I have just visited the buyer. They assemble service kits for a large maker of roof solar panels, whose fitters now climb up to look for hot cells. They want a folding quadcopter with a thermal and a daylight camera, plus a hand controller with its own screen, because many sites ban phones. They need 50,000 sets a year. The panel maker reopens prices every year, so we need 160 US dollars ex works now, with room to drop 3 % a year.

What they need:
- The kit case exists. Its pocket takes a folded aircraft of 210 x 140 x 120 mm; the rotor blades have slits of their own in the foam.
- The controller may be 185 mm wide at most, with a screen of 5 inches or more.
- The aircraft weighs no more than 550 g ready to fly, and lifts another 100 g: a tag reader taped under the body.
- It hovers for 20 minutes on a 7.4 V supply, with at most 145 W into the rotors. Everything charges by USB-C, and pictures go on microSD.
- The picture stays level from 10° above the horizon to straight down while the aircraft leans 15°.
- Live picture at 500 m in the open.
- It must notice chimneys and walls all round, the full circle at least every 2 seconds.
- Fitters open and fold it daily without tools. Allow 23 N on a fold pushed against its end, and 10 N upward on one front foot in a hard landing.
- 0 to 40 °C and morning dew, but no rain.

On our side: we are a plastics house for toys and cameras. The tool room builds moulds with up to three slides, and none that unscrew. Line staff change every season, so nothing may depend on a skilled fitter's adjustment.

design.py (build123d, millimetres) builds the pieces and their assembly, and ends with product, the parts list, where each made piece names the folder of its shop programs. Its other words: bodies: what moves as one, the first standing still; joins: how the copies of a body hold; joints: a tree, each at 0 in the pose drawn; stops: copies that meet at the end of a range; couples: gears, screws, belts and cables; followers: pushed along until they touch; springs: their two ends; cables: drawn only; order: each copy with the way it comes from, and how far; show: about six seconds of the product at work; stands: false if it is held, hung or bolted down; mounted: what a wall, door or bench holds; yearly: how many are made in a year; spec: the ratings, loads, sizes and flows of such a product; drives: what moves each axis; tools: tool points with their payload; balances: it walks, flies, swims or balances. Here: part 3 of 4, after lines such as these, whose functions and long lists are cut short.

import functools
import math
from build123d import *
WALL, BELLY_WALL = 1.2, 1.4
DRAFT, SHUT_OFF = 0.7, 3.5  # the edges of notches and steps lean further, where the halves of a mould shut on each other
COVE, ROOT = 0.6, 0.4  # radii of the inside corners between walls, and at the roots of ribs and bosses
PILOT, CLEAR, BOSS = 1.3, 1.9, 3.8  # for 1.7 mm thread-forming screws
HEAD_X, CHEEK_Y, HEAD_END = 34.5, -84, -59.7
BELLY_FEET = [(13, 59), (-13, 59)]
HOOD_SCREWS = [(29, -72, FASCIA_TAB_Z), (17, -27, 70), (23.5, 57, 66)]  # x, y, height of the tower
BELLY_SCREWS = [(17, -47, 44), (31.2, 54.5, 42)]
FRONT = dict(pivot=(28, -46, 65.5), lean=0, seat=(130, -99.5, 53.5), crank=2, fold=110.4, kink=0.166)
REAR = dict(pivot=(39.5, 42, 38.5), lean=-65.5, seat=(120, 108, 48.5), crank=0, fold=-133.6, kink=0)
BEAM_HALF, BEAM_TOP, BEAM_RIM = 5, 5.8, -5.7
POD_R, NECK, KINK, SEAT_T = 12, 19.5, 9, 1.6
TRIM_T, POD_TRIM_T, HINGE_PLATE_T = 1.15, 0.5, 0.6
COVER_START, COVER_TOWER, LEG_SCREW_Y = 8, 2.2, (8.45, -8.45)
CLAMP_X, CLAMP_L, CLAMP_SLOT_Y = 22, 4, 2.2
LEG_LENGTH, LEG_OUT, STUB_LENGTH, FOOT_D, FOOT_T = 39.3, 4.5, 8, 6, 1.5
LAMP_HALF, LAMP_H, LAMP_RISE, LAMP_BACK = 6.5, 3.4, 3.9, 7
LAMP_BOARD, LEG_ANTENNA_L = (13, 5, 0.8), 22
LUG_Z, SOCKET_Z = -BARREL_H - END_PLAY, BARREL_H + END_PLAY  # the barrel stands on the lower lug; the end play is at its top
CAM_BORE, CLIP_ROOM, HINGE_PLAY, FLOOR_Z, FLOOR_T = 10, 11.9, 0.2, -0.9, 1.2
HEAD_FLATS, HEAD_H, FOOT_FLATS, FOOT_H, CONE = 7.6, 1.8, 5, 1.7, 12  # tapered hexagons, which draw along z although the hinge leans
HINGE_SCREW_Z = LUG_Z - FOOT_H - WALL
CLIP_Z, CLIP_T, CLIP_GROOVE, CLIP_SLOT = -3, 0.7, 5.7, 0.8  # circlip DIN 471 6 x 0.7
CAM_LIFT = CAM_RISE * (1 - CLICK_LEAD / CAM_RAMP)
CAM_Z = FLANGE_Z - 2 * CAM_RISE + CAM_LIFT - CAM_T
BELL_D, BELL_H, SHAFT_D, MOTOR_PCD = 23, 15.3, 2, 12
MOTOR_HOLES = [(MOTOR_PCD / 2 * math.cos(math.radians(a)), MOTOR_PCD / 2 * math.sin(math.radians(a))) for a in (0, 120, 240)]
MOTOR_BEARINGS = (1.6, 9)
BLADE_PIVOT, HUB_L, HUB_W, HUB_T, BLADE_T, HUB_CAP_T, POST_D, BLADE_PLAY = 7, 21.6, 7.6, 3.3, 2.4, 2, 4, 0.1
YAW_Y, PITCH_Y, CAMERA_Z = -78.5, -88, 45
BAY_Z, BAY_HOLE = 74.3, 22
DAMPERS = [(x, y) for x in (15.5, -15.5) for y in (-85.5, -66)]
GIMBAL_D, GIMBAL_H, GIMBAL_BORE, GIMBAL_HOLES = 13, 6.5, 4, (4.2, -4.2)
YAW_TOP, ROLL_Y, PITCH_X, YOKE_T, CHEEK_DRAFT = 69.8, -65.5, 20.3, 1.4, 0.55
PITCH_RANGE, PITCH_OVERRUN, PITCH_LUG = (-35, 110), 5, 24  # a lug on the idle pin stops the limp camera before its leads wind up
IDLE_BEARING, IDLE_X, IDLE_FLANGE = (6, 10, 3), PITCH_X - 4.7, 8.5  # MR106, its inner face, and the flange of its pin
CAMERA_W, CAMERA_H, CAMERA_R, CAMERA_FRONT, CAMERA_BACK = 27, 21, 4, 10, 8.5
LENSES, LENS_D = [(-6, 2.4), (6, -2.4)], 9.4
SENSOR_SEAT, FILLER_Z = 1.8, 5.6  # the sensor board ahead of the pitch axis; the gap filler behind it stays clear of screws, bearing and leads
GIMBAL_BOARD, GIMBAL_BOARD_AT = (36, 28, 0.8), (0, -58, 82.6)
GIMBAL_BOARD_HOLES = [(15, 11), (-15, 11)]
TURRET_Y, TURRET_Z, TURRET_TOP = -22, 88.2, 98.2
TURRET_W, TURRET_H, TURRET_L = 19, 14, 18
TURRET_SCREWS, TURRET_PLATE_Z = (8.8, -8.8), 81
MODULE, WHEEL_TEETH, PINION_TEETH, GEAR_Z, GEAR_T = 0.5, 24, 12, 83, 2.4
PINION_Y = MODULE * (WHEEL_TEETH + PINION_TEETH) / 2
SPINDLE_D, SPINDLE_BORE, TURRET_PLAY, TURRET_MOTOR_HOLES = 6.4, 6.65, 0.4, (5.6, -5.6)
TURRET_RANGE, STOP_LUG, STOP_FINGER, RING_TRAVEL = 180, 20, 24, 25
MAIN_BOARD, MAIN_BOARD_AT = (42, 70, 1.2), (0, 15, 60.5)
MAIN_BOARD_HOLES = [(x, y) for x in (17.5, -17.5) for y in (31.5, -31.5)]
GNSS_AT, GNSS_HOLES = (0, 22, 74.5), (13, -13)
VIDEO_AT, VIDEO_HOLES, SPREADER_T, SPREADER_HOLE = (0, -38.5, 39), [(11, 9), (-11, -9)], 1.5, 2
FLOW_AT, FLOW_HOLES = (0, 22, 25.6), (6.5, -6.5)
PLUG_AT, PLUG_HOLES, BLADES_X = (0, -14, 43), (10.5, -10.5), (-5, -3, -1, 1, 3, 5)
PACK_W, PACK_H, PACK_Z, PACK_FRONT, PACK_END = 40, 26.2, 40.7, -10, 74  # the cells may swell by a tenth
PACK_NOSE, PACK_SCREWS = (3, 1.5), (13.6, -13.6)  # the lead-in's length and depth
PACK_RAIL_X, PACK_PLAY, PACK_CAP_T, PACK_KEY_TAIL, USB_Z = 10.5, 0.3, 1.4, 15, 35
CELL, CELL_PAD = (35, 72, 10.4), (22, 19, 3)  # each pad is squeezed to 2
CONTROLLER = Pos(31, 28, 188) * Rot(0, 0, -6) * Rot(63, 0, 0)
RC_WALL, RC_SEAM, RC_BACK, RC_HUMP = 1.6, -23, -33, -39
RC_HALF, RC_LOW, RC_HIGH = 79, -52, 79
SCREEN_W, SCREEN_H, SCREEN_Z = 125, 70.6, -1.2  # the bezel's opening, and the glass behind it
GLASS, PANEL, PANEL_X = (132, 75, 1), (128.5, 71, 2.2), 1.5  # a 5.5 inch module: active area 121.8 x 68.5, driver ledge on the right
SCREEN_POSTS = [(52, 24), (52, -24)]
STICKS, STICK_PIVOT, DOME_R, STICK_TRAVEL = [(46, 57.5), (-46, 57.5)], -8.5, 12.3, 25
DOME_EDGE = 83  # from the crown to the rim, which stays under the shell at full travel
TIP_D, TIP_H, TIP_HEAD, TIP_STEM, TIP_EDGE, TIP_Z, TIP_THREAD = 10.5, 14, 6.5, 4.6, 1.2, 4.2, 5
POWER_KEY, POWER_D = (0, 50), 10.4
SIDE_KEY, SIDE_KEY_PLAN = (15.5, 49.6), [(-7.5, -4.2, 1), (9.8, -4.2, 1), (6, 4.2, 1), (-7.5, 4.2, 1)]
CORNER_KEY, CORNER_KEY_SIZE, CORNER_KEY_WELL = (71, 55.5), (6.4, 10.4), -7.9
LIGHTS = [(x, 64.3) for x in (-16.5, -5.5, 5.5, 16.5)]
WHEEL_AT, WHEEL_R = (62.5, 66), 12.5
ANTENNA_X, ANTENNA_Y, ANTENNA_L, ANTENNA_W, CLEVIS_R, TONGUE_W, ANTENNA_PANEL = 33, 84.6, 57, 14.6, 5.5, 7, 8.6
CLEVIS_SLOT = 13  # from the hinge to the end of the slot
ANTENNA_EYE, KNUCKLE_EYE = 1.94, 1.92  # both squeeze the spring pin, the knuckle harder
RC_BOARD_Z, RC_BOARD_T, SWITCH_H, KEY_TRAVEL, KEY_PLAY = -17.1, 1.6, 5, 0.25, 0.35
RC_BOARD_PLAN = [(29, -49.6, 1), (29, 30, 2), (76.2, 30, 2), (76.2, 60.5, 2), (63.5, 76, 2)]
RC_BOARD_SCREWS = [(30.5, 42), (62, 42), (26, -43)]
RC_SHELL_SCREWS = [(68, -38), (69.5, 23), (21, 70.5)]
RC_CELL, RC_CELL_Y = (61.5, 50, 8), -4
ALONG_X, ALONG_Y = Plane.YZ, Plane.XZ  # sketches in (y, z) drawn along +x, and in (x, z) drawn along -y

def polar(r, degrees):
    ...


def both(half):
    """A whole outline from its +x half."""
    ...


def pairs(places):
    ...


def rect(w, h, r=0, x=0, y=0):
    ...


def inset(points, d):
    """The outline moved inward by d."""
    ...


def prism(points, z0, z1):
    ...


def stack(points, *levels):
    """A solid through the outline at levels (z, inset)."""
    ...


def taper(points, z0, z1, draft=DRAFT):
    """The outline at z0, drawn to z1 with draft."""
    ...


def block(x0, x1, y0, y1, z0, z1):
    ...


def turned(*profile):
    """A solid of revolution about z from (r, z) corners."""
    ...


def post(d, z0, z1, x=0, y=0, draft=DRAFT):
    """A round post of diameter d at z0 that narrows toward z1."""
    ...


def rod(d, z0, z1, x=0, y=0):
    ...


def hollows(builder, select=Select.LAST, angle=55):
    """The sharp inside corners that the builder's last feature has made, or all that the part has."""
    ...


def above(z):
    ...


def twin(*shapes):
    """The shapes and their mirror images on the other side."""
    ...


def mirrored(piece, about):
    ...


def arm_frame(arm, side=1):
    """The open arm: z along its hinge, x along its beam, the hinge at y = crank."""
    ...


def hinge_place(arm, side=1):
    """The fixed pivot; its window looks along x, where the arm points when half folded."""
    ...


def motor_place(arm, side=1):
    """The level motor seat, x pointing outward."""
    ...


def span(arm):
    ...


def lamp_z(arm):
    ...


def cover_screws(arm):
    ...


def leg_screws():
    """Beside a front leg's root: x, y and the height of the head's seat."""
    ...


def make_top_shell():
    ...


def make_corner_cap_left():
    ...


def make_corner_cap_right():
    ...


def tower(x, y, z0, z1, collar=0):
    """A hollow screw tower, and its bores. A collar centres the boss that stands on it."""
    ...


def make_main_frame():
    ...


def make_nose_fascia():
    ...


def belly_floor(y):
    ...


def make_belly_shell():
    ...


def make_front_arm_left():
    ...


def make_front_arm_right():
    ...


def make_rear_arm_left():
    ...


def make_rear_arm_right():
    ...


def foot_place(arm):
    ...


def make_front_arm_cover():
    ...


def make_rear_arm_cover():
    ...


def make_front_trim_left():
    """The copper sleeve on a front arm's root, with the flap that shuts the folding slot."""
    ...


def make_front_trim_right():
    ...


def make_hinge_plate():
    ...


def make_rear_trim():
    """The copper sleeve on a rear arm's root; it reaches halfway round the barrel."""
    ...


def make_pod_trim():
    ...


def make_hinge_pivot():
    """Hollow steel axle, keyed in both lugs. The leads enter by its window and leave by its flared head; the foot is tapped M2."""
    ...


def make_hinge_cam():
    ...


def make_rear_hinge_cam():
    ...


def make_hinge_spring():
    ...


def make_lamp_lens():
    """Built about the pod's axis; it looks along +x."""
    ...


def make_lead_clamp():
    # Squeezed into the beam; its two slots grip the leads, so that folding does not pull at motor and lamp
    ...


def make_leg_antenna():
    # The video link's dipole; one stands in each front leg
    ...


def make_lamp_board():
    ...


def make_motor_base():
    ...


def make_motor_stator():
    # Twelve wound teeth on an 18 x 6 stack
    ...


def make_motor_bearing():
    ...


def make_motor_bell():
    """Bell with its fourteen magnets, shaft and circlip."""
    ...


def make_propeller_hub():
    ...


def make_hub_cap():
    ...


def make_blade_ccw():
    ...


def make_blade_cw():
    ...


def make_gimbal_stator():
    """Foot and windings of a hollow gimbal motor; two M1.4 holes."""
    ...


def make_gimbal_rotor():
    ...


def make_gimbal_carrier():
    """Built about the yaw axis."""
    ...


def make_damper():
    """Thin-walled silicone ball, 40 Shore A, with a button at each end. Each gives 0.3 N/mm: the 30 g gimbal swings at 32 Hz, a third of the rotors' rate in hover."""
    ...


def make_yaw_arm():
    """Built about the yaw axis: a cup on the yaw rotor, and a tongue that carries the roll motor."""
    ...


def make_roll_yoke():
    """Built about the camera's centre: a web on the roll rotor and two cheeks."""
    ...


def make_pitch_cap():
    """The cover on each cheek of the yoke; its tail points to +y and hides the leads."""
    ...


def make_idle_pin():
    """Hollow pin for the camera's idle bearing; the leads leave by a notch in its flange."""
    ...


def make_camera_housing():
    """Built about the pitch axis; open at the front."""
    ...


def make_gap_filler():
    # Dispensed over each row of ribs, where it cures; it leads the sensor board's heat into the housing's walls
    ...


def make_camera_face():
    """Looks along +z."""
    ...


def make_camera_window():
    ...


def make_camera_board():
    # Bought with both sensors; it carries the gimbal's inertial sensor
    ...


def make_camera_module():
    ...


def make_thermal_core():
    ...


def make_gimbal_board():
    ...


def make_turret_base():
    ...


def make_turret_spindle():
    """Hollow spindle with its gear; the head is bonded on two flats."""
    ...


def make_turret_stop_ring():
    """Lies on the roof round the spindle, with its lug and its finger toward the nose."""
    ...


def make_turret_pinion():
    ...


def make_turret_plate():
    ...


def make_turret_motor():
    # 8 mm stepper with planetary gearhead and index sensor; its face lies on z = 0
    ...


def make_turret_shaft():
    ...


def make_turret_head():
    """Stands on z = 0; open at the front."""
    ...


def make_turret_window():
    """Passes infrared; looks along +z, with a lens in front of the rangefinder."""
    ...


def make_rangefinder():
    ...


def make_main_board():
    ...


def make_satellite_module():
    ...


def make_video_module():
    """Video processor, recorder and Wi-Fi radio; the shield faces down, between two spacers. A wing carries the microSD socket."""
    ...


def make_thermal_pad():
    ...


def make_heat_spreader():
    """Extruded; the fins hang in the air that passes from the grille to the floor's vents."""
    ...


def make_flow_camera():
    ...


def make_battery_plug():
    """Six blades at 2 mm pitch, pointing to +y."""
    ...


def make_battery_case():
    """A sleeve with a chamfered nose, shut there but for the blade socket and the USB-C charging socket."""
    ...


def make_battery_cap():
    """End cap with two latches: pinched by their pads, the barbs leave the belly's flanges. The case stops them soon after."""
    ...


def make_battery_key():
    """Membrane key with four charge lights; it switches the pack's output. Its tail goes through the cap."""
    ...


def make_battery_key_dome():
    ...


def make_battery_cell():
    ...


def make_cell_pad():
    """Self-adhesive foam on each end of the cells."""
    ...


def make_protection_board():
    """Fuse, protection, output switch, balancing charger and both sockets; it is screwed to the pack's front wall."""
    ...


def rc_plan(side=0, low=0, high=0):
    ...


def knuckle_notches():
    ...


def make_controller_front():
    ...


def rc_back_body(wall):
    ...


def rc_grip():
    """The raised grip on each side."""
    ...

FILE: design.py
@functools.cache
def make_controller_back():
    clip, pcb = rc_back_body(RC_WALL / 2) + above(RC_SEAM), RC_BOARD_Z + RC_BOARD_T
    with BuildPart() as shell:
        add(rc_back_body(0))
        fillet(hollows(shell).filter_by_position(Axis.Z, RC_BACK - 0.1, RC_BACK + 0.1), COVE)
        add(twin(rc_grip()))
        add(rc_back_body(RC_WALL), mode=Mode.SUBTRACT)
        fillet(hollows(shell, angle=35), 1)
        # a lip inside the front shell's rim, and a fence round the cell
        lip = (prism(rc_plan(1.7, 1.7, 1.7), RC_SEAM - 0.1, RC_SEAM + 1.5) + prism(rc_plan(1.4, 1.4, 1.4), RC_SEAM - 5.6, RC_SEAM)) - taper(rc_plan(2.65, 2.65, 2.65), RC_SEAM + 2, RC_SEAM - 6)
        add(lip & block(-90, 90, -60, 52, -40, 0))
        add(prism(rect(RC_CELL[0] + 5, RC_CELL[1] + 3, 1.5, 0, RC_CELL_Y), RC_BACK + 1, RC_BACK + 4.4) - prism(rect(RC_CELL[0] + 3, RC_CELL[1] + 1, 0.5, 0, RC_CELL_Y), RC_BACK, 0))
        fillet(hollows(shell), ROOT)
        towers = [tower(x, y, RC_HUMP - 1, pcb if k < 4 else RC_BOARD_Z) for k, (x, y) in enumerate(pairs(RC_SHELL_SCREWS))]
        add([t & clip for t, _ in towers])
        fillet(hollows(shell).filter_by_position(Axis.Y, RC_LOW, 0), COVE)
        add(post(3.4, RC_BOARD_Z - 5.8, RC_HUMP, *WHEEL_AT, -DRAFT) & clip)  # keeps the tilt wheel on its shaft
        fillet(hollows(shell), ROOT)
        add([post(2.4, SCREEN_Z - GLASS[2] - PANEL[2] - 0.2, RC_BACK + 1, *p, -DRAFT) for p in pairs(SCREEN_POSTS)])  # they back the screen
        fillet(hollows(shell), ROOT)
        add([cut for _, cuts in towers for cut in cuts] + knuckle_notches(), mode=Mode.SUBTRACT)
    return shell.part


def make_screen():
    with BuildPart() as screen:
        add([prism(rect(*GLASS[:2], 3), -GLASS[2], 0), prism(rect(*PANEL[:2], 1, PANEL_X), -GLASS[2] - PANEL[2], -GLASS[2])])
    return screen.part


def make_controller_board():
    with BuildPart() as pcb:
        add(prism(both(RC_BOARD_PLAN), 0, RC_BOARD_T))
        add([rod(CLEAR, -1, 3, *p) for p in pairs(RC_BOARD_SCREWS + RC_SHELL_SCREWS[2:])], mode=Mode.SUBTRACT)
    return pcb.part


def make_controller_cell():
    with BuildPart() as cell:
        add(prism(rect(*RC_CELL[:2], 1), 0, RC_CELL[2]))
    return cell.part


def make_stick_case():
    # Two-axis stick unit, built about its pivot: case with two potentiometers and the centring spring
    floor = RC_BOARD_Z + RC_BOARD_T - STICK_PIVOT
    with BuildPart() as case:
        add([prism(rect(14, 14, 1.5), floor, 3), block(7, 9, -4.5, 4.5, floor, 2.6), block(-4.5, 4.5, 7, 9, floor, 2.6)])
        add([prism(rect(12, 12, 0.5), floor + 1, 4), ALONG_X * rod(2.06, -7, 7)], mode=Mode.SUBTRACT)
    return case.part


def make_stick_ring():
    with BuildPart() as ring:
        add([prism(rect(11.8, 8, 0.5), -1.8, 1.8), ALONG_X * rod(2, -7, 7)])
        add([prism(rect(9.4, 5, 0.5), -2, 2), ALONG_Y * rod(2.06, -5, 5)], mode=Mode.SUBTRACT)
    return ring.part


def make_stick_lever():
    """Its end is threaded M3; the tip clamps the dome on its shoulder."""
    seat_z, neck = DOME_R - 2.6, TIP_Z - STICK_PIVOT
    with BuildPart() as lever:
        add([ALONG_Y * rod(2, -4, 4), ALONG_Y * rod(4, -2.45, 2.45), rod(3.8, 0, seat_z), rod(3, seat_z, neck + TIP_THREAD - 1.5)])
    return lever.part


def make_stick_dome():
    with BuildPart() as dome:
        with BuildSketch(ALONG_Y):
            with BuildLine():
                outer = CenterArc((0, 0), DOME_R, 90 - DOME_EDGE, DOME_EDGE - 11)
                inner = CenterArc((0, 0), DOME_R - 1.1, 90 - DOME_EDGE + 3.8, DOME_EDGE - 18)
                Polyline(outer @ 1, ((outer @ 1).X, TIP_Z - STICK_PIVOT), (1.53, TIP_Z - STICK_PIVOT), (1.53, DOME_R - 2.6), ((inner @ 1).X, DOME_R - 2.6), inner @ 1)
                Line(inner @ 0, outer @ 0)
            make_face()
        revolve(axis=Axis.Z)
    return dome.part


def make_stick_tip():
    """Knurled thumb tip, tapped M3."""
    r, neck = TIP_D / 2, TIP_H - TIP_HEAD
    with BuildPart() as tip:
        add(turned((0, 0), (TIP_STEM / 2, 0), (TIP_STEM / 2, neck - 1.5), (r, neck + 0.5), (r, TIP_H - TIP_EDGE), (r - TIP_EDGE, TIP_H), (0, TIP_H)))
        add([rod(3, 0, TIP_THREAD), turned((0, 0), (1.25, 0), (1.25, TIP_THREAD + 2), (0, TIP_THREAD + 2.75))], mode=Mode.SUBTRACT)
    return tip.part


def switch_top():
    return RC_BOARD_Z + RC_BOARD_T + SWITCH_H


def make_power_key():
    flange = -RC_WALL - KEY_PLAY
    with BuildPart() as key:
        add([turned((0, 0.7), (POWER_D / 2 - 0.5, 0.7), (POWER_D / 2, 0.2), (POWER_D / 2, flange), (POWER_D / 2 + 0.8, flange), (POWER_D / 2 + 0.8, flange - 1), (0, flange - 1))])
        add(rod(POWER_D - 2.2, -4, -0.6), mode=Mode.SUBTRACT)
        add(post(2.6, -0.5, switch_top()))
    return key.part


def make_side_key_right():
    flange = -RC_WALL - KEY_PLAY
    with BuildPart() as key:
        add([stack(SIDE_KEY_PLAN, (flange, 0), (0.1, 0), (0.4, 0.3)), prism(inset(SIDE_KEY_PLAN, -0.8), flange - 1, flange)])
        add(prism(inset(SIDE_KEY_PLAN, 1.1), -4, -0.8), mode=Mode.SUBTRACT)
        add(post(2.6, -0.7, switch_top()))
    return key.part


def make_side_key_left():
    return mirrored(make_side_key_right(), Plane.YZ)


def make_corner_key():
    """Its top follows the shell's rounded edge."""
    (w, h), flange = CORNER_KEY_SIZE, CORNER_KEY_WELL - KEY_PLAY
    slope = lambda drop: ALONG_Y * prism([(-5, 1.4 - drop), (5, -4.4 - drop), (5, 6), (-5, 6)], -9, 9)
    with BuildPart() as key:
        add([taper(rect(w, h, 1), flange, 1) - slope(0), prism(rect(w, h + 2, 1), flange - 1, flange)])
        add(taper(rect(w - 2, h - 2, 0.4), flange - 1.1, 1) - slope(1.4), mode=Mode.SUBTRACT)
        add(post(2.6, 0, switch_top()) - slope(0.7))
    return key.part


def make_light_guide():
    # Four clear pins that lead the charge lights from the board to the face
    (x0, y), (x1, _) = LIGHTS[0], LIGHTS[-1]
    with BuildPart() as guide:
        add(prism(rect(x1 - x0 + 3.6, 3.6, 1.2, 0, y), -RC_WALL - WALL, -RC_WALL))
        add([pin for p in LIGHTS for pin in (post(1.34, -RC_WALL, 0, *p), post(2.4, -RC_WALL - WALL, RC_BOARD_Z + RC_BOARD_T + 1.2, *p, 1))])
    return guide.part


def make_key_switch():
    with BuildPart() as body:
        add([block(-3, 3, -3, 3, 0, 3.5)] + [block(-4.5, 4.5, y - 0.35, y + 0.35, 0, 0.3) for y in (2.25, -2.25)])
        add(rod(3.6, 2.5 - KEY_TRAVEL, 4), mode=Mode.SUBTRACT)
    return body.part


def make_switch_button():
    with BuildPart() as button:
        add(rod(3.5, 2.5, SWITCH_H))
    return button.part


def make_wheel_encoder():
    """Hangs under the board."""
    with BuildPart() as encoder:
        add(prism(rect(10, 10, 1), -2, 0) - rod(3.04, -3, -0.4))
    return encoder.part


def make_wheel_shaft():
    with BuildPart() as shaft:
        add(rod(3, -5.4, -0.4) - block(1, 2, -2, 2, -6, -2.2))
    return shaft.part


def make_tilt_wheel():
    with BuildPart() as wheel:
        add(rod(2 * WHEEL_R, -5.2, -2.2))
        add([rod(1.2, -6, 0, *polar(WHEEL_R + 0.2, a)) for a in range(0, 360, 10)] + [rod(2 * WHEEL_R - 3.4, -6, -3.6) - rod(5.6, -6, 0), rod(2.97, -6, 0) & block(-2, 1, -2, 2, -6, 0)], mode=Mode.SUBTRACT)
    return wheel.part

def make_antenna_knuckle():
    """Built about the hinge pin, which lies along z; its neck is trapped between the shells."""
    wall = RC_HIGH - ANTENNA_Y
    side = [(4.4, 4.4, 4.3), (4.4, wall), (2.5, wall), (2.5, wall - RC_WALL - 0.22), (3.7, wall - RC_WALL - 0.33), (3.7, wall - RC_WALL - 1.7)]
    groove = [(-0.6, -10), (0.6, -10), (0.6, -4), (3.15, -1.4), (3.15, 1.35), (0.7, 3.8), (0.7, 5), (-0.7, 5), (-0.7, 3.1), (1.9, 0.8), (1.9, -0.9), (-0.6, -3.3)]  # for the coaxial lead
    with BuildPart() as knuckle:
        add(stack(both(side), (-TONGUE_W / 2, 0.04), (0, 0), (TONGUE_W / 2, 0.04)))
        add([rod(KNUCKLE_EYE, -5, 5), prism(groove, TONGUE_W / 2 - 1.2, 5)], mode=Mode.SUBTRACT)
    return knuckle.part


def paddle_plan(shrink=0):
    return inset(rect(ANTENNA_W - 0.4, 7.4, 2.4, 0, 1.6), shrink)


def clevis_mouth(side):
    """A chamfer on the slot's edges that widens toward the hinge, and leads the knuckle in."""
    half = TONGUE_W / 2 - 0.4
    plan = [(half, CLEVIS_R - 0.5), (half + 1, CLEVIS_R + 0.5), (-half - 1, CLEVIS_R + 0.5), (-half, CLEVIS_R - 0.5)]
    return Rot(0, 0, 90 - 90 * side) * taper(plan, CLEVIS_SLOT, -6, -SHUT_OFF)


def make_antenna():
    """Built about its hinge, which lies along x; it points to +z."""
    r, half = CLEVIS_R, ANTENNA_W / 2
    with BuildPart() as antenna:
        add((ALONG_X * rod(2 * r, -half, half)) & taper(rect(ANTENNA_W, 2 * r + 1), 0, -6))
        add([stack(rect(ANTENNA_W, 2 * r, 0.6), (0, 0), (15.4, 0.17), (16.4, 1)), taper(paddle_plan(), 15, ANTENNA_L, 0.52)])
        add([clevis_mouth(1), clevis_mouth(-1)], mode=Mode.SUBTRACT)
        add([taper(rect(TONGUE_W + 0.4, 14), -6, CLEVIS_SLOT, 0.52), stack(paddle_plan(), (ANTENNA_L + 0.1, 1.35), (16, 1.75)), taper(rect(5, 3, 0.5, 0, 1.6), 12, 17), ALONG_X * rod(ANTENNA_EYE, -9, 9)], mode=Mode.SUBTRACT)
        add(taper(rect(ANTENNA_PANEL, 2, 0.4, 0, -2.85), 18, ANTENNA_L + 0.1, -0.52), mode=Mode.SUBTRACT)  # the sunk panel on the paddle's face
    return antenna.part


def make_antenna_cap():
    with BuildPart() as cap:
        add([stack(paddle_plan(0.39), (0, 0), (0.5, 0), (1, 0.5)), prism(paddle_plan(1.47), -1.5, 0)])
    return cap.part


def make_antenna_strip():
    with BuildPart() as strip:
        add(block(-4, 4, 0, 0.6, 0.5, 38.5))
    return strip.part


# ---------------------------------------------------------------- standard parts

def make_tapping_screw(length):
    with BuildPart() as screw:
        add(turned((0, -length), (0.15, -length), (0.85, 1.36 - length), (0.85, 0), (1.6, 0), (1.6, 0.8), (1.1, 1.4), (0, 1.4)))
        add([block(-0.8, 0.8, -0.2, 0.2, 0.7, 2), block(-0.2, 0.2, -0.8, 0.8, 0.7, 2)], mode=Mode.SUBTRACT)
    return screw.part


def make_pan_screw(d, length, head, high):
    with BuildPart() as screw:
        add(turned((0, -length), (0.38 * d, -length), (d / 2, 0.12 * d - length), (d / 2, 0), (head / 2, 0), (head / 2, 0.45 * high), (0.3 * head, high), (0, high)))
        add([block(-head / 4, head / 4, -d / 9, d / 9, high / 2, 2), block(-d / 9, d / 9, -head / 4, head / 4, high / 2, 2)], mode=Mode.SUBTRACT)
    return screw.part


def make_blade_screw():
    with BuildPart() as screw:
        add(turned((0, -10), (0.8, -10), (1, -9.8), (1, -1.24), (2.24, 0), (0, 0)))
        add(prism([polar(0.75, a) for a in range(0, 360, 60)], -0.85, 1), mode=Mode.SUBTRACT)
    return screw.part


def make_idle_bearing(inner):
    bore, outside, width = IDLE_BEARING
    with BuildPart() as ring:
        add(rod(bore + 1.4, 0, width) - rod(bore, 0, width) if inner else rod(outside, 0, width) - rod(bore + 1.5, 0, width))
    return ring.part


def make_hinge_circlip():
    """DIN 471 6 x 0.7, sprung into its groove; the gap is at -y."""
    inner, lug, back = CLIP_GROOVE / 2, 2.7, 1.3
    with BuildPart() as ring:
        with BuildSketch():
            with Locations((0, 0.2 * back)):
                Circle(inner + 0.8 * back)
            with Locations((0, -0.6 * inner)):
                Rectangle(6.3, inner + lug, align=(Align.CENTER, Align.MAX))
            Circle(inner + lug, mode=Mode.INTERSECT)
            Circle(inner, mode=Mode.SUBTRACT)
            Rectangle(1.5, inner + 2 * lug, align=(Align.CENTER, Align.MAX), mode=Mode.SUBTRACT)
            with Locations((1.95, -3.9), (-1.95, -3.9)):
                Circle(0.6, mode=Mode.SUBTRACT)
        extrude(amount=CLIP_T)
    return ring.part


def make_antenna_pin():
    """Slotted spring pin ISO 13337, 2 x 14: it sits fast in the knuckle, and its spring holds the antenna where it is set."""
    with BuildPart() as pin:
        add(turned((0.8, 0), (0.9, 0), (1, 0.3), (1, 13.7), (0.9, 14), (0.8, 14)))
        add(block(-0.12, 0.12, -2, 0, 0, 14), mode=Mode.SUBTRACT)
    return pin.part


def make_foot():
    with BuildPart() as foot:
        add(post(FOOT_D, 0, -FOOT_T, draft=10))
    return foot.part


# ---------------------------------------------------------------- where the pieces stand

# the four arms: front left, front right, rear left, rear right; rotor angles as they stand, and their hands (1: anticlockwise from above)
# the front left rotor takes the hand of its diagonal partner, so that the torques cancel
ARMS = [(FRONT, 1), (FRONT, -1), (REAR, 1), (REAR, -1)]
ARM_NAMES = ["front left", "front right", "rear left", "rear right"]
ROTOR_ANGLES, ROTOR_HANDS = (51, 108, 132, 52), (-1, 1, 1, -1)
FLIP = Rot(180, 0, 0)
ARM_AT = [arm_frame(*a).location for a in ARMS]
HINGE_AT = [hinge_place(*a) for a in ARMS]
CAM_AT = [p * Pos(0, side * arm["crank"]) for p, (arm, side) in zip(ARM_AT, ARMS)]
HINGE_PLATE_AT = [Pos(s * HEAD_X, 0, 57) * Rot(0, -s * DRAFT, 0) * Pos(min(s, 0) * HINGE_PLATE_T, 0, -57) * ALONG_X.location for s in (1, -1)]
SEAT_AT = [motor_place(*a) for a in ARMS]
MOTOR_AT = [p * Pos(0, 0, POD_TRIM_T) for p in SEAT_AT]
BELL_AT = [Pos(p.position) * Rot(0, 0, a) for p, a in zip(MOTOR_AT, ROTOR_ANGLES)]
HUB_AT = [p * Pos(0, 0, BELL_H) for p in BELL_AT]
HUB_TOP = HUB_T + BLADE_T + 2 * BLADE_PLAY
BLADE_AT = [[p * Rot(0, 0, a) * Pos(BLADE_PIVOT, 0, HUB_T + BLADE_PLAY + BLADE_T / 2) for a in (0, 180)] for p in HUB_AT]
LAMP_AT = [p * Pos(span(arm), 0, lamp_z(arm)) for p, (arm, _) in zip(ARM_AT, ARMS)]
YAW_AXIS, CAMERA_AT, TURRET_AT = Pos(0, YAW_Y), Pos(0, PITCH_Y, CAMERA_Z), Pos(0, TURRET_Y)
# gimbal motors: the stator's foot at the origin, the rotor toward +z
GIMBAL_MOTORS = [Pos(0, YAW_Y, YAW_TOP) * FLIP * Rot(0, 0, 90), Pos(0, ROLL_Y, CAMERA_Z) * ALONG_Y.location, CAMERA_AT * Pos(PITCH_X) * ALONG_X.location * FLIP]
FACE_AT = CAMERA_AT * Pos(0, -CAMERA_FRONT) * ALONG_Y.location
SENSORS_AT = CAMERA_AT * Pos(0, -SENSOR_SEAT) * ALONG_Y.location
IDLE_AT = CAMERA_AT * Rot(0, -90, 0)
HEAD_AT = TURRET_AT * Pos(0, 0, TURRET_TOP + TURRET_PLAY)
WINDOW_AT = HEAD_AT * Pos(0, -TURRET_L / 2) * ALONG_Y.location
TURRET_MOTOR_AT = TURRET_AT * Pos(0, PINION_Y, TURRET_PLATE_Z)
PACK_KEY_AT = Pos(0, PACK_END + PACK_CAP_T, PACK_Z) * Rot(-90, 0, 0)
STICK_AT = [CONTROLLER * Pos(*p, STICK_PIVOT) for p in STICKS]
KEYS = [POWER_KEY, *pairs([SIDE_KEY, CORNER_KEY])]
SWITCH_AT = [CONTROLLER * Pos(*p, RC_BOARD_Z + RC_BOARD_T) * Rot(0, 0, 90) for p in KEYS]
ANTENNA_AT = [CONTROLLER * Pos(s * ANTENNA_X, ANTENNA_Y, RC_SEAM) * Rot(-90, 0, 0) for s in (1, -1)]
STRIP_AT = Pos(0, -0.35, 16) * Rot(math.degrees(0.4 / (ANTENNA_L - 15.9)), 0, 0)  # stuck on the paddle's inner wall
WHEEL_PLACE = CONTROLLER * Pos(*WHEEL_AT, RC_BOARD_Z)


def up_from(x, y, z):
    return Pos(x, y, z) * FLIP


# thread-forming screws by length: what they fasten, and where
SHORT_SCREWS = {
    "main board": [Pos(MAIN_BOARD_AT) * Pos(x, y, MAIN_BOARD[2]) for x, y in MAIN_BOARD_HOLES],
    "gimbal board": [Pos(GIMBAL_BOARD_AT) * Pos(x, y, GIMBAL_BOARD[2]) for x, y in GIMBAL_BOARD_HOLES],
    "flow camera": [Pos(FLOW_AT) * Pos(x, 0, 0.8) for x in FLOW_HOLES],
    **{f"leg {k}": [ARM_AT[k] * up_from(*p) for p in leg_screws()] for k in range(2)},
}
SHELL_SCREWS = {
    **{f"cover {k}": [ARM_AT[k] * up_from(x, 0, BEAM_RIM + COVER_TOWER - WALL) for x in cover_screws(ARMS[k][0])] for k in range(4)},
    "top shell": [up_from(x, y, z - WALL) for x, y, z in pairs(HOOD_SCREWS)],
    "belly": [up_from(x, y, z - WALL) for x, y, z in pairs(BELLY_SCREWS)],
    "satellite": [Pos(GNSS_AT) * up_from(x, 0, 0) for x in GNSS_HOLES],
    "plug": [Pos(PLUG_AT) * up_from(x, 0, -0.6) for x in PLUG_HOLES],
    "controller board": [CONTROLLER * up_from(*p, RC_BOARD_Z) for p in pairs(RC_BOARD_SCREWS)],
    "controller low": [CONTROLLER * up_from(*p, RC_BOARD_Z + RC_BOARD_T - WALL) for p in pairs(RC_SHELL_SCREWS[:2])],
}
LONG_SCREWS = {
    "video": [Pos(VIDEO_AT) * Pos(x, y, SPREADER_T + 3.6) for x, y in VIDEO_HOLES],
    "controller top": [CONTROLLER * up_from(*p, RC_BOARD_Z - WALL) for p in pairs(RC_SHELL_SCREWS[2:])],
}
MICRO_SCREWS = {
    "yaw stator": [GIMBAL_MOTORS[0] * up_from(x, 0, -WALL) for x in GIMBAL_HOLES],
    "yaw rotor": [GIMBAL_MOTORS[0] * Pos(0, y, GIMBAL_H + WALL) for y in GIMBAL_HOLES],
    "roll stator": [GIMBAL_MOTORS[1] * up_from(x, 0, -1.5) for x in GIMBAL_HOLES],
    "roll rotor": [GIMBAL_MOTORS[1] * Pos(0, y, GIMBAL_H + WALL) for y in GIMBAL_HOLES],
    "pitch stator": [GIMBAL_MOTORS[2] * up_from(x, 0, -YOKE_T - 0.03) for x in GIMBAL_HOLES],
    "pitch rotor": [GIMBAL_MOTORS[2] * Pos(0, y, GIMBAL_H + 1.54) for y in GIMBAL_HOLES],
    "turret motor": [TURRET_MOTOR_AT * Pos(x, 0, WALL) for x in TURRET_MOTOR_HOLES],
    "protection board": [Pos(x, PACK_FRONT, PACK_Z) * ALONG_Y.location for x in PACK_SCREWS],
}


def each(places, piece):
    return [place * piece for place in places]


def spread(groups):
    return [place for places in groups.values() for place in places]


if __name__ == "__main__":
    assembly = Compound(children=[
        Pos() * make_main_frame(),  # Main frame-1
        Pos() * make_top_shell(),  # Top shell-1
        Pos() * make_belly_shell(),  # Belly shell-1
        Pos() * make_nose_fascia(),  # Nose fascia-1
        Pos() * make_corner_cap_left(),  # Corner cap left-1
        Pos() * make_corner_cap_right(),  # Corner cap right-1
        ARM_AT[0] * make_front_arm_left(),  # Front arm left-1
        ARM_AT[1] * make_front_arm_right(),  # Front arm right-1
        ARM_AT[2] * make_rear_arm_left(),  # Rear arm left-1
        ARM_AT[3] * make_rear_arm_right(),  # Rear arm right-1
        *each(ARM_AT[:2], make_front_arm_cover()),  # Front arm cover
        *each(ARM_AT[2:], make_rear_arm_cover()),  # Rear arm cover
        ARM_AT[0] * make_front_trim_left(),  # Front trim left-1
        ARM_AT[1] * make_front_trim_right(),  # Front trim right-1
        *each(HINGE_PLATE_AT, make_hinge_plate()),  # Hinge plate
        *each(ARM_AT[2:], make_rear_trim()),  # Rear trim
        *each(SEAT_AT, make_pod_trim()),  # Pod trim
        *each(HINGE_AT, make_hinge_pivot()),  # Hinge pivot
        *each(CAM_AT[:2], make_hinge_cam()),  # Hinge cam
        *each(CAM_AT[2:], make_rear_hinge_cam()),  # Rear hinge cam
        *each(CAM_AT, Pos(0, 0, FLOOR_Z) * make_hinge_spring()),  # Hinge spring
        *each(HINGE_AT, Pos(0, 0, CLIP_Z) * Rot(0, 0, -90) * make_hinge_circlip()),  # Hinge circlip
        *each(HINGE_AT, up_from(0, 0, HINGE_SCREW_Z) * make_pan_screw(2, 3, 4, 1.6)),  # Hinge screw
        *each(LAMP_AT, make_lamp_lens()),  # Lamp lens
        *each(LAMP_AT, Pos(LAMP_BACK - LAMP_BOARD[2]) * ALONG_X.location * make_lamp_board()),  # Lamp board
        *each([p * foot_place(FRONT) for p in ARM_AT[:2]] + [Pos(x, y, belly_floor(y)) for x, y in BELLY_FEET], make_foot()),  # Foot
        *each([p * foot_place(FRONT) * Pos(0, 0, WALL) for p in ARM_AT[:2]], make_leg_antenna()),  # Leg antenna
        *each([p * Pos(CLAMP_X + CLAMP_L / 2) * Rot(0, 0, 90 - 90 * side) * Pos(-CLAMP_L / 2) * ALONG_X.location for p, (_, side) in zip(ARM_AT, ARMS)], make_lead_clamp()),  # Lead clamp
        *each(MOTOR_AT, make_motor_base()),  # Motor base
        *each(MOTOR_AT, make_motor_stator()),  # Motor stator
        *each([p * Pos(0, 0, z) for p in MOTOR_AT for z in MOTOR_BEARINGS], make_motor_bearing()),  # Motor bearing
        *each(BELL_AT, make_motor_bell()),  # Motor bell
        *each([p * up_from(x, y, -SEAT_T) for p in SEAT_AT for x, y in MOTOR_HOLES], make_pan_screw(2, 5, 4, 1.6)),  # Motor screw
        *each(HUB_AT, make_propeller_hub()),  # Propeller hub
        *each(HUB_AT, Pos(0, 0, HUB_TOP) * make_hub_cap()),  # Hub cap
        *each(BLADE_AT[0] + BLADE_AT[3], make_blade_cw()),  # Blade CW
        *each(BLADE_AT[1] + BLADE_AT[2], make_blade_ccw()),  # Blade CCW
        *each([p * Pos(s * BLADE_PIVOT, 0, HUB_TOP + HUB_CAP_T) for p in HUB_AT for s in (1, -1)], make_blade_screw()),  # Blade screw
        YAW_AXIS * make_gimbal_carrier(),  # Gimbal carrier-1
        *each([Pos(x, y, BAY_Z + WALL) for x, y in DAMPERS], make_damper()),  # Damper
        Pos(GIMBAL_BOARD_AT) * make_gimbal_board(),  # Gimbal board-1
        *each(GIMBAL_MOTORS, make_gimbal_stator()),  # Gimbal stator
        *each(GIMBAL_MOTORS, make_gimbal_rotor()),  # Gimbal rotor
        YAW_AXIS * make_yaw_arm(),  # Yaw arm-1
        CAMERA_AT * make_roll_yoke(),  # Roll yoke-1
        *each([CAMERA_AT * Pos(s * (PITCH_X + YOKE_T + 0.02)) * Rot(0, 0, -s * CHEEK_DRAFT) * Rot(0, s * 90, 0) for s in (1, -1)], make_pitch_cap()),  # Pitch cap
        IDLE_AT * Pos(0, 0, PITCH_X + YOKE_T + 0.05) * make_idle_pin(),  # Idle pin-1
        IDLE_AT * Pos(0, 0, IDLE_X) * make_idle_bearing(True),  # Idle bearing inner-1
        IDLE_AT * Pos(0, 0, IDLE_X) * make_idle_bearing(False),  # Idle bearing outer-1
        CAMERA_AT * make_camera_housing(),  # Camera housing-1
        *each([CAMERA_AT * Rot(0, a, 0) for a in (0, 180)], make_gap_filler()),  # Gap filler
        FACE_AT * make_camera_face(),  # Camera face-1
        FACE_AT * Pos(*LENSES[0], 0.5) * make_camera_window(),  # Camera window-1
        FACE_AT * Pos(*LENSES[1], 0.5) * make_camera_window(),  # Thermal window-1
        SENSORS_AT * make_camera_board(),  # Camera board-1
        SENSORS_AT * Pos(*LENSES[0], 0.8) * make_camera_module(),  # Camera module-1
        SENSORS_AT * Pos(*LENSES[1], 0.8) * make_thermal_core(),  # Thermal core-1
        TURRET_AT * make_turret_base(),  # Turret base-1
        TURRET_AT * make_turret_spindle(),  # Turret spindle-1
        TURRET_AT * Pos(0, 0, TURRET_Z) * make_turret_stop_ring(),  # Turret stop ring-1
        TURRET_AT * Pos(0, 0, TURRET_PLATE_Z) * make_turret_plate(),  # Turret plate-1
        TURRET_MOTOR_AT * make_turret_motor(),  # Turret motor-1
        TURRET_MOTOR_AT * make_turret_shaft(),  # Turret motor shaft-1
        TURRET_AT * Pos(0, PINION_Y, GEAR_Z) * make_turret_pinion(),  # Turret pinion-1
        HEAD_AT * make_turret_head(),  # Turret head-1
        WINDOW_AT * make_turret_window(),  # Turret window-1
        WINDOW_AT * Pos(0, TURRET_H / 2, -6.9) * make_rangefinder(),  # Rangefinder-1
        *each([TURRET_AT * up_from(x, 0, TURRET_PLATE_Z) for x in TURRET_SCREWS], make_tapping_screw(12)),  # Turret screw
        Pos(MAIN_BOARD_AT) * make_main_board(),  # Main board-1
        Pos(GNSS_AT) * make_satellite_module(),  # Satellite module-1
        Pos(VIDEO_AT) * make_heat_spreader(),  # Heat spreader-1
        Pos(VIDEO_AT) * Pos(0, 0, SPREADER_T) * make_thermal_pad(),  # Thermal pad-1
        Pos(VIDEO_AT) * Pos(0, 0, SPREADER_T) * make_video_module(),  # Video module-1
        Pos(FLOW_AT) * make_flow_camera(),  # Flow camera-1
        Pos(PLUG_AT) * make_battery_plug(),  # Battery plug-1
        Pos() * make_battery_case(),  # Battery case-1
        Pos() * make_battery_cap(),  # Battery cap-1
        *each([Pos(0, PACK_FRONT + 10, PACK_Z + s * CELL[2] / 2) for s in (1, -1)], make_battery_cell()),  # Battery cell
        *each([Pos(0, y, PACK_Z) * ALONG_Y.location for y in (PACK_FRONT + 10, PACK_FRONT + 10 + CELL[1] + CELL_PAD[2])], make_cell_pad()),  # Cell pad
        Pos(0, PACK_FRONT, PLUG_AT[2]) * make_protection_board(),  # Protection board-1
        PACK_KEY_AT * make_battery_key(),  # Battery key-1
        PACK_KEY_AT * make_battery_key_dome(),  # Battery key dome-1
        CONTROLLER * make_controller_front(),  # Controller front-1
        CONTROLLER * make_controller_back(),  # Controller back-1
        CONTROLLER * Pos(0, 0, SCREEN_Z) * make_screen(),  # Screen-1
        CONTROLLER * Pos(0, 0, RC_BOARD_Z) * make_controller_board(),  # Controller board-1
        CONTROLLER * Pos(0, RC_CELL_Y, RC_BACK + RC_WALL) * make_controller_cell(),  # Controller cell-1
        *each(STICK_AT, make_stick_case()),  # Stick case
        *each(STICK_AT, make_stick_ring()),  # Stick ring
        *each(STICK_AT, make_stick_lever()),  # Stick lever
        *each(STICK_AT, make_stick_dome()),  # Stick dome
        *each(STICK_AT, Pos(0, 0, TIP_Z - STICK_PIVOT) * make_stick_tip()),  # Stick tip
        CONTROLLER * Pos(*POWER_KEY) * make_power_key(),  # Power key-1
        CONTROLLER * Pos(*KEYS[1]) * make_side_key_right(),  # Side key right-1
        CONTROLLER * Pos(*KEYS[2]) * make_side_key_left(),  # Side key left-1
        *each([CONTROLLER * Pos(*p) * Rot(0, 0, a) for p, a in zip(KEYS[3:], (0, 180))], make_corner_key()),  # Corner key
        CONTROLLER * make_light_guide(),  # Light guide-1
        *each(SWITCH_AT, make_key_switch()),  # Key switch
        *each(SWITCH_AT, make_switch_button()),  # Switch button
        WHEEL_PLACE * make_wheel_encoder(),  # Wheel encoder-1
        WHEEL_PLACE * make_wheel_shaft(),  # Wheel shaft-1
        WHEEL_PLACE * make_tilt_wheel(),  # Tilt wheel-1
        *each([CONTROLLER * Pos(s * ANTENNA_X, ANTENNA_Y, RC_SEAM) * Rot(0, 90, 0) for s in (1, -1)], make_antenna_knuckle()),  # Antenna knuckle
        *each(ANTENNA_AT, make_antenna()),  # Antenna
        *each(ANTENNA_AT, Pos(0, 0, ANTENNA_L) * make_antenna_cap()),  # Antenna cap
        *each([p * STRIP_AT for p in ANTENNA_AT], make_antenna_strip()),  # Antenna strip
        *each(ANTENNA_AT, Pos(-7) * ALONG_X.location * make_antenna_pin()),  # Antenna pin
        *each(spread(SHORT_SCREWS), make_tapping_screw(5)),  # Short screw
        *each(spread(SHELL_SCREWS), make_tapping_screw(6)),  # Shell screw
        *each(spread(LONG_SCREWS), make_tapping_screw(10)),  # Long screw
        *each(spread(MICRO_SCREWS), make_pan_screw(1.4, 3, 2.2, 0.6)),  # Micro screw
    ])


# ---------------------------------------------------------------- the product

GREY, DARK, BLACK, COPPER, SAND = "#4a4845 plastic", "#2b2a29 plastic", "#161616 plastic", "#c07c4c paint", "#6d6259 plastic"


def made(material, finish, *names, **more):
    return {name: {"folder": name.lower().replace(" ", "_"), "material": material, "finish": finish, **more} for name in names}


def bought(what, material, finish, grams, **more):
    return {"bought": what, "material": material, "finish": finish, "grams": grams, **more}


def thread(d, pitch, start, end, male=False):
    return {"male": male, "d": d, "pitch": pitch, "from": list(start), "to": list(end)}


MOTOR = "brushless outrunner motor 1806, 1500 KV, 7.4 V 45 W, shaft 2"
GIMBAL_MOTOR = "hollow brushless gimbal motor 1103 with Hall angle sensors, 7.4 V 1.5 W"
IDLE = "shielded ball bearing MR106ZZ, 6 x 10 x 3"
TURRET_MOTOR = "geared stepper motor 8 mm, 1:20, with index sensor, 5 V 0.5 W"
SENSORS = "dual camera unit: 4K camera, 160 x 120 thermal core and inertial sensor, 3.3 V 0.9 W"
STICK = "two-axis stick unit, 2 x 10 k, +-25 degrees, spring centred"
SWITCH = "tactile switch 6 x 6 x 5, surface mount, 1.6 N"
MEMBRANE = "self-adhesive membrane key 33 x 12 with four lights and flat tail, 2.5 N"
ENCODER = "low rotary encoder 10 mm, 24 detents, D shaft 3"
PIECES = {
    **made("PC-ABS", GREY, "Main frame", "Top shell", "Belly shell", "Battery case", "Battery cap"),
    **made("ABS", GREY, "Nose fascia", "Turret base", "Turret head"),
    **made("ABS", COPPER, "Corner cap left", "Corner cap right", "Front trim left", "Front trim right", "Rear trim"),
    **made("PA6-GF30", "#3a3835 plastic", "Front arm left", "Front arm right", "Rear arm left", "Rear arm right", "Front arm cover", "Rear arm cover"),
    **made("PA6-GF30", "#77767a plastic", "Blade CW", "Blade CCW"),
    **made("PA6-GF30", DARK, "Propeller hub", "Hub cap", "Yaw arm", "Roll yoke", "Idle pin", "Turret spindle", "Antenna knuckle"),
    **made("PC-ABS", DARK, "Gimbal carrier", "Camera housing", "Camera face", "Pitch cap", "Turret plate"),
    **made("acetal (POM)", BLACK, "Turret pinion", "Turret stop ring"),
    **made("case-hardening steel 16MnCr5", "blackened steel", "Hinge pivot", threads=[thread(2, 0.4, (0, 0, LUG_Z - FOOT_H), (0, 0, LUG_Z))]),
    **made("case-hardening steel 16MnCr5", "blackened steel", "Hinge cam", "Rear hinge cam"),
    **made("aluminium 5052-H32", "#c07c4c anodised", "Pod trim", "Hinge plate"),
    **made("aluminium 6063-T6", "black anodised", "Heat spreader"),
    **made("spring steel", "steel", "Hinge spring"),
    **made("silicone", "black rubber", "Damper", "Lead clamp"),
    **made("foam", "black foam", "Cell pad"),
    **made("PC", "#7fd4ff plastic", "Lamp lens"),
    **made("PC", "#26332c plastic", "Turret window"),
    **made("PC", "clear", "Light guide"),
    **made("FR4", "black plastic", "Main board", "Gimbal board", "Lamp board", "Controller board"),
    **made("ABS", SAND, "Controller front", "Controller back"),
    **made("ABS", DARK, "Stick dome", "Power key", "Side key right", "Side key left", "Corner key", "Tilt wheel", "Antenna", "Antenna cap"),
    **made("aluminium 6061-T6", "aluminium", "Stick tip", threads=[thread(3, 0.5, (0, 0, 0), (0, 0, TIP_THREAD))]),
    "Motor base": bought(MOTOR, "aluminium", "black anodised", 2.4, threads=[thread(2, 0.4, (*p, 0), (*p, 2.6)) for p in MOTOR_HOLES]),
    "Motor stator": bought(MOTOR, "copper on silicon steel", "copper", 8),
    "Motor bearing": bought(MOTOR, "steel", "steel", 0.25),
    "Motor bell": bought(MOTOR, "aluminium and steel", "#4d4640 anodised", 9, threads=[thread(2, 0.4, (x, 0, BELL_H), (x, 0, 12.7)) for x in (BLADE_PIVOT, -BLADE_PIVOT)]),
    "Gimbal stator": bought(GIMBAL_MOTOR, "aluminium and copper", "black anodised", 1.9, threads=[thread(1.4, 0.3, (x, 0, 0), (x, 0, 2.4)) for x in GIMBAL_HOLES]),
    "Gimbal rotor": bought(GIMBAL_MOTOR, "aluminium and steel", "black anodised", 1.6, threads=[thread(1.4, 0.3, (0, y, GIMBAL_H), (0, y, 4.45)) for y in GIMBAL_HOLES]),
    "Idle bearing inner": bought(IDLE, "steel", "steel", 0.3),
    "Idle bearing outer": bought(IDLE, "steel", "steel", 0.45),
    "Hinge circlip": bought("shaft circlip DIN 471 6 x 0.7, groove 5.7 x 0.8", "spring steel", "blackened spring steel", 0.14, flexible=True),
    "Camera window": bought("coated glass window 9.4 x 0.55", "glass", "#3f7566 plastic", 0.1),
    "Thermal window": bought("coated silicon window 9.4 x 0.55, 8 to 14 um", "silicon", "#3f7566 plastic", 0.1),
    "Camera board": bought(SENSORS, "FR4", "green plastic", 0.9),
    "Camera module": bought(SENSORS, "plastic and glass", BLACK, 0.8),
    "Thermal core": bought(SENSORS, "plastic and silicon", BLACK, 1),
    "Gap filler": bought("thermal gap filler, adhesive and silicone-free, 2 W/m K, bead of 0.7 cm3", "acrylic rubber", "grey rubber", 1.4),
    "Turret motor": bought(TURRET_MOTOR, "steel", "zinc steel", 3.4, threads=[thread(1.4, 0.3, (x, 0, 0), (x, 0, -1.8)) for x in TURRET_MOTOR_HOLES]),
    "Turret motor shaft": bought(TURRET_MOTOR, "steel", "steel", 0.2),
    "Rangefinder": bought("infrared time-of-flight rangefinder module, 12 m, 5 V 0.3 W", "FR4 and plastic", BLACK, 1.2),
    "Satellite module": bought("GNSS receiver with 18 x 18 x 4 patch antenna and compass, 5 V 0.2 W", "FR4 and ceramic", "#c9a98a plastic", 9),
    "Video module": bought("video encoder, microSD recorder and 5 GHz Wi-Fi link module, 5 V 2 W", "FR4 and steel", "steel", 6),
    "Thermal pad": bought("self-adhesive thermal pad 15 x 19 x 0.5", "acrylic rubber", "grey rubber", 0.4),
    "Flow camera": bought("optical flow camera module, 3.3 V 0.1 W", "FR4 and plastic", "green plastic", 1),
    "Battery plug": bought("battery blade connector, 6 blades at 2 mm, 30 A", "PA6 and brass", BLACK, 1.6),
    "Battery cell": bought("lithium polymer cell 103572, 3.7 V, 3000 mAh, 10 C", "foil pouch, lithium polymer", "silver foil", 50),
    "Protection board": bought("2S protection board with 25 A fuse, thermistor, output switch, balancing USB-C charger and blade socket, 30 A", "FR4 and plastic", BLACK, 4,
                               threads=[thread(1.4, 0.3, (x, 1, PACK_Z - PLUG_AT[2]), (x, 4, PACK_Z - PLUG_AT[2])) for x in PACK_SCREWS]),
    "Battery key": bought(MEMBRANE, "polyester", BLACK, 0.4),
    "Battery key dome": bought(MEMBRANE, "polyester", DARK, 0.05),
    "Screen": bought("5.5 inch LCD, 1280 x 720, MIPI, with cover glass and backlight, 3.7 V 1.2 W", "glass", "#1c1430 plastic", 58),
    "Controller cell": bought("lithium polymer pouch cell 805060, 3.7 V, 3000 mAh, with protection board and thermistor", "foil pouch, lithium polymer", "silver foil", 50),
    "Stick case": bought(STICK, "steel and plastic", "zinc steel", 3),
    "Stick ring": bought(STICK, "acetal", BLACK, 0.3),
    "Stick lever": bought(STICK, "brass", "steel", 1.7, threads=[thread(3, 0.5, (0, 0, TIP_Z - STICK_PIVOT - 1), (0, 0, TIP_Z - STICK_PIVOT + TIP_THREAD - 1.5), True)]),
    "Key switch": bought(SWITCH, "pa6", "black plastic", 0.25),
    "Switch button": bought(SWITCH, "pom", "grey plastic", 0.03),
    "Wheel encoder": bought(ENCODER, "steel and plastic", "zinc steel", 0.6),
    "Wheel shaft": bought(ENCODER, "steel", "steel", 0.25),
    "Antenna strip": bought("printed dipole antenna, 2.4 and 5 GHz, with coaxial lead", "FR4", "green plastic", 0.5),
    "Leg antenna": bought("sleeve dipole antenna 4.4 x 22, 5 GHz, with coaxial lead", "brass", "brass", 0.9),
    "Antenna pin": bought("slotted spring pin ISO 13337 2 x 14, light duty", "spring steel", "oiled spring steel", 0.12, flexible=True),
    "Foot": {"bought": "FOOT 6x1.5"},
    # hinge, motor, blade and micro screws are bought with a locking patch on the thread
    "Hinge screw": {"bought": "ISO7045 M2x3"},
    "Motor screw": {"bought": "ISO7045 M2x5"},
    "Blade screw": {"bought": "ISO10642 M2x10"},
    "Short screw": {"bought": "TAPPING 1.7x5"},
    "Shell screw": {"bought": "TAPPING 1.7x6"},
    "Long screw": {"bought": "TAPPING 1.7x10"},

    "Turret screw": {"bought": "TAPPING 1.7x12"},
    "Micro screw": bought("pan head micro screw M1.4 x 3, head 2.2, cross recess", "stainless steel", "blackened steel", 0.05, threads=[thread(1.4, 0.3, (0, 0, 0), (0, 0, -3), True)]),
}


def copies(name, *numbers):
    return [f"{name}-{n}" for n in numbers]


def of_arm(name, k, count=1):
    """Arm k's copies of a piece that each arm has count times."""
    return copies(name, *range(k * count + 1, (k + 1) * count + 1))


def screws(key):
    for name, groups in (("Short screw", SHORT_SCREWS), ("Shell screw", SHELL_SCREWS), ("Long screw", LONG_SCREWS), ("Micro screw", MICRO_SCREWS)):
        if key in groups:
            first = sum(len(groups[g]) for g in list(groups)[:list(groups).index(key)]) + 1
            return copies(name, *range(first, first + len(groups[key])))
    return []


def point(place, x=0, y=0, z=0):
    return [round(v, 3) for v in (place * Pos(x, y, z)).position]


def way(place, x=0, y=0, z=1):
    return [round(v, 5) for v in (place * Pos(x, y, z)).position - place.position]


def hinge(name, on, moves, place, axis=(0, 0, 1), **more):
    return {"name": name, "type": "hinge", "on": on, "moves": moves, "at": point(place), "axis": way(place, *axis), **more}


def put(names, direction=None, travel=30):
    return {"put": [names] if isinstance(names, str) else names, **({"from": list(direction), "travel": travel} if direction else {})}


UP, DOWN, AHEAD, BEHIND, LEFT, RIGHT = (0, 0, 1), (0, 0, -1), (0, -1, 0), (0, 1, 0), (1, 0, 0), (-1, 0, 0)
ARM_COPIES = ["Front arm left-1", "Front arm right-1", "Rear arm left-1", "Rear arm right-1"]
COVER_COPIES = copies("Front arm cover", 1, 2) + copies("Rear arm cover", 1, 2)
CAM_COPIES = copies("Hinge cam", 1, 2) + copies("Rear hinge cam", 1, 2)
TRIM_COPIES = ["Front trim left-1", "Front trim right-1", *copies("Rear trim", 1, 2)]
BLADE_COPIES = [copies("Blade CW", 1, 2), copies("Blade CCW", 1, 2), copies("Blade CCW", 3, 4), copies("Blade CW", 3, 4)]
KEY_COPIES = ["Power key-1", "Side key right-1", "Side key left-1", *copies("Corner key", 1, 2)]
KEY_NAMES = ["power key", "pause key", "return key", "photo key", "mode key"]
BLADE_FOLD, BLADE_SWING = 90, (110, -114)  # spinning swings a blade out; folded, it meets the hub
STOWED = (180, 180, 90, 90)  # where the folded blades point while the arms swing, from each arm's direction

bodies, joints, joins, drives, followers, springs, stops, groups = {"frame": ["Main frame-1"]}, [], [], [], [], [], [], []


def stowed(k, turns=0, further=0):
    """The rotor turned and both blades folded to one side, clear of the body."""
    name, side = ARM_NAMES[k], ARMS[k][1]
    along = math.degrees(math.atan2(*way(SEAT_AT[k], 1, 0, 0)[1::-1]))
    turn = (along + side * STOWED[k] - BLADE_FOLD - ROTOR_ANGLES[k] + 180) % 360 - 180
    return {f"{name} rotor": round(turn + side * further + ROTOR_HANDS[k] * 360 * turns), f"{name} blade 1": BLADE_FOLD, f"{name} blade 2": -BLADE_FOLD}


def folded(k):
    arm, side = ARMS[k]
    return {f"{ARM_NAMES[k]} fold": side * arm["fold"]}


for k, (name, (arm, side)) in enumerate(zip(ARM_NAMES, ARMS)):
    motor = of_arm("Motor base", k) + of_arm("Motor stator", k) + of_arm("Motor bearing", k, 2)
    foot, dipole = (of_arm(n, k) if arm is FRONT else [] for n in ("Foot", "Leg antenna"))
    (clamp,), cover_fixing = of_arm("Lead clamp", k), screws(f"cover {k}") + screws(f"leg {k}")
    (pivot,), (clip,), (spring,), (bell,), (lens,), (lamp,) = (of_arm(n, k) for n in ("Hinge pivot", "Hinge circlip", "Hinge spring", "Motor bell", "Lamp lens", "Lamp board"))
    cam = CAM_COPIES[k]
    bodies[f"{name} arm"] = [ARM_COPIES[k], COVER_COPIES[k], TRIM_COPIES[k], lens, lamp, *of_arm("Pod trim", k), *motor, *of_arm("Motor screw", k, 3), clamp, *cover_fixing, *foot, *dipole]
    bodies[f"{name} cam"] = [cam]
    bodies[f"{name} rotor"] = [bell, *of_arm("Propeller hub", k), *of_arm("Hub cap", k), *of_arm("Blade screw", k, 2)]
    # the rear arms fold first
    first = {**stowed(k), **({**stowed(k + 2), **folded(k + 2)} if arm is FRONT else {})}
    joints += [hinge(f"{name} fold", "frame", f"{name} arm", HINGE_AT[k], range=sorted((0, side * arm["fold"])), after=first, holds_by=[cam, pivot]),
               {"name": f"{name} detent", "type": "slide", "on": f"{name} arm", "moves": f"{name} cam", "at": point(HINGE_AT[k]), "axis": way(HINGE_AT[k], z=-1), "range": [0, round(CAM_LIFT, 2)]},
               hinge(f"{name} rotor", f"{name} arm", f"{name} rotor", BELL_AT[k])]
    for n, (blade, place) in enumerate(zip(BLADE_COPIES[k], BLADE_AT[k]), 1):
        bodies[f"{name} blade {n}"] = [blade]
        joints.append(hinge(f"{name} blade {n}", f"{name} rotor", f"{name} blade {n}", place, range=sorted(ROTOR_HANDS[k] * a for a in BLADE_SWING), holds_by="load"))
    # open, the root lies against its stop; folded, a front arm lies along the frame and a rear motor against the belly
    body = "Main frame-1" if arm is FRONT else "Belly shell-1"
    stops += [{"joint": f"{name} fold", "at": 0, "between": [TRIM_COPIES[k], body]}, {"joint": f"{name} fold", "at": side * arm["fold"], "between": [COVER_COPIES[k] if arm is FRONT else bell, body]}]
    followers.append({"joint": f"{name} detent", "between": [cam, pivot], "toward": -1})
    springs.append({"copy": spring, "from": [f"{name} arm", point(HINGE_AT[k], z=FLOOR_Z)], "to": [f"{name} cam", point(HINGE_AT[k], z=CAM_Z)]})
    # 1500 rpm/V gives 6.4 mN m an ampere: 4.4 A rated, 7 A peak
    drives.append({"joint": f"{name} rotor", "by": [motor[1], bell], "rated": 0.028, "peak": 0.045, "speed": 51000, "brake": False})
    joins += [[clip, pivot, "snap"], [TRIM_COPIES[k], ARM_COPIES[k], "glue"], [lens, ARM_COPIES[k], "glue"], [lamp, lens, "glue"], [clamp, ARM_COPIES[k], "press"], *([f, COVER_COPIES[k], "glue"] for f in foot + dipole)]
    top, bottom = way(ARM_AT[k]), way(ARM_AT[k], z=-1)
    if foot:
        groups.append({"group": f"{name} leg", "steps": [put(COVER_COPIES[k]), put(dipole, top, 50), put(foot, bottom)]})
    # cam, lobes and the barrel's foot are greased; with its circlip the hinge is a sprung unit before the leads are threaded
    groups.append({"group": f"{name} arm", "steps": [
        put(ARM_COPIES[k]), put(spring, top), put(cam, top), put(pivot, top), put(clip, bottom), put(TRIM_COPIES[k], top), put(of_arm("Pod trim", k), UP), put([*motor, bell], UP), put(of_arm("Motor screw", k, 3), DOWN),
        {"put": [lens], "path": [way(ARM_AT[k], -4, 0, 0), way(ARM_AT[k], 0, 0, -20)]}, {"put": [lamp], "path": [way(ARM_AT[k], -2, 0, 0), way(ARM_AT[k], 0, 0, -20)]},
        put(clamp, bottom), put(f"@{name} leg" if foot else COVER_COPIES[k], bottom), put(cover_fixing, bottom, 50)]})

bodies.update({
    "gimbal yaw": ["Gimbal rotor-1", "Yaw arm-1", "Gimbal stator-2", *screws("yaw rotor"), *screws("roll stator")],
    "gimbal roll": ["Gimbal rotor-2", "Roll yoke-1", "Gimbal stator-3", "Idle pin-1", "Idle bearing inner-1", *copies("Pitch cap", 1, 2), *screws("roll rotor"), *screws("pitch stator")],
    "camera": ["Gimbal rotor-3", "Camera housing-1", "Camera face-1", "Camera window-1", "Thermal window-1", "Camera board-1", "Camera module-1", "Thermal core-1", "Idle bearing outer-1", *screws("pitch rotor"),
               *copies("Gap filler", 1, 2)],
    "turret": ["Turret spindle-1", "Turret head-1", "Turret window-1", "Rangefinder-1"],
    "turret stop": ["Turret stop ring-1"],
    "turret pinion": ["Turret pinion-1", "Turret motor shaft-1"],
    "tilt wheel": ["Tilt wheel-1", "Wheel shaft-1"],
    "battery key": ["Battery key dome-1"],
})
joints += [
    hinge("gimbal yaw", "frame", "gimbal yaw", YAW_AXIS * Pos(0, 0, YAW_TOP), range=[-25, 25]),
    hinge("gimbal roll", "gimbal yaw", "gimbal roll", GIMBAL_MOTORS[1], range=[-35, 35]),
    hinge("camera pitch", "gimbal roll", "camera", CAMERA_AT, LEFT, range=list(PITCH_RANGE)),
    hinge("turret", "frame", "turret", HEAD_AT, range=[-TURRET_RANGE, TURRET_RANGE]),
    hinge("turret stop", "frame", "turret stop", TURRET_AT * Pos(0, 0, TURRET_Z), range=[-RING_TRAVEL, RING_TRAVEL]),
    hinge("turret pinion", "frame", "turret pinion", TURRET_MOTOR_AT),
    hinge("tilt wheel", "frame", "tilt wheel", WHEEL_PLACE, holds_by=["Wheel shaft-1", "Wheel encoder-1"]),
    {"name": "battery key", "type": "slide", "on": "frame", "moves": "battery key", "at": point(PACK_KEY_AT), "axis": list(AHEAD), "range": [0, KEY_TRAVEL], "holds_by": ["Battery key dome-1", "Battery key-1"]},
]
# direct drives of 2 mN m per root watt: 1.5 W rated, 3 W peak; they follow the airframe at up to 300 degrees a second
drives += [{"joint": name, "by": [f"Gimbal stator-{n}", f"Gimbal rotor-{n}"], "rated": 0.0024, "peak": 0.0035, "speed": 300, "brake": False}
           for n, name in enumerate(("gimbal yaw", "gimbal roll", "camera pitch"), 1)]
# at power-up the turret runs gently against one stop, and back to the first index
followers.append({"joint": "turret stop", "between": ["Turret stop ring-1", "Turret spindle-1"], "pushed": True})
stops += [{"joint": "turret stop", "at": a, "between": ["Turret stop ring-1", "Top shell-1"]} for a in (-RING_TRAVEL, RING_TRAVEL)]
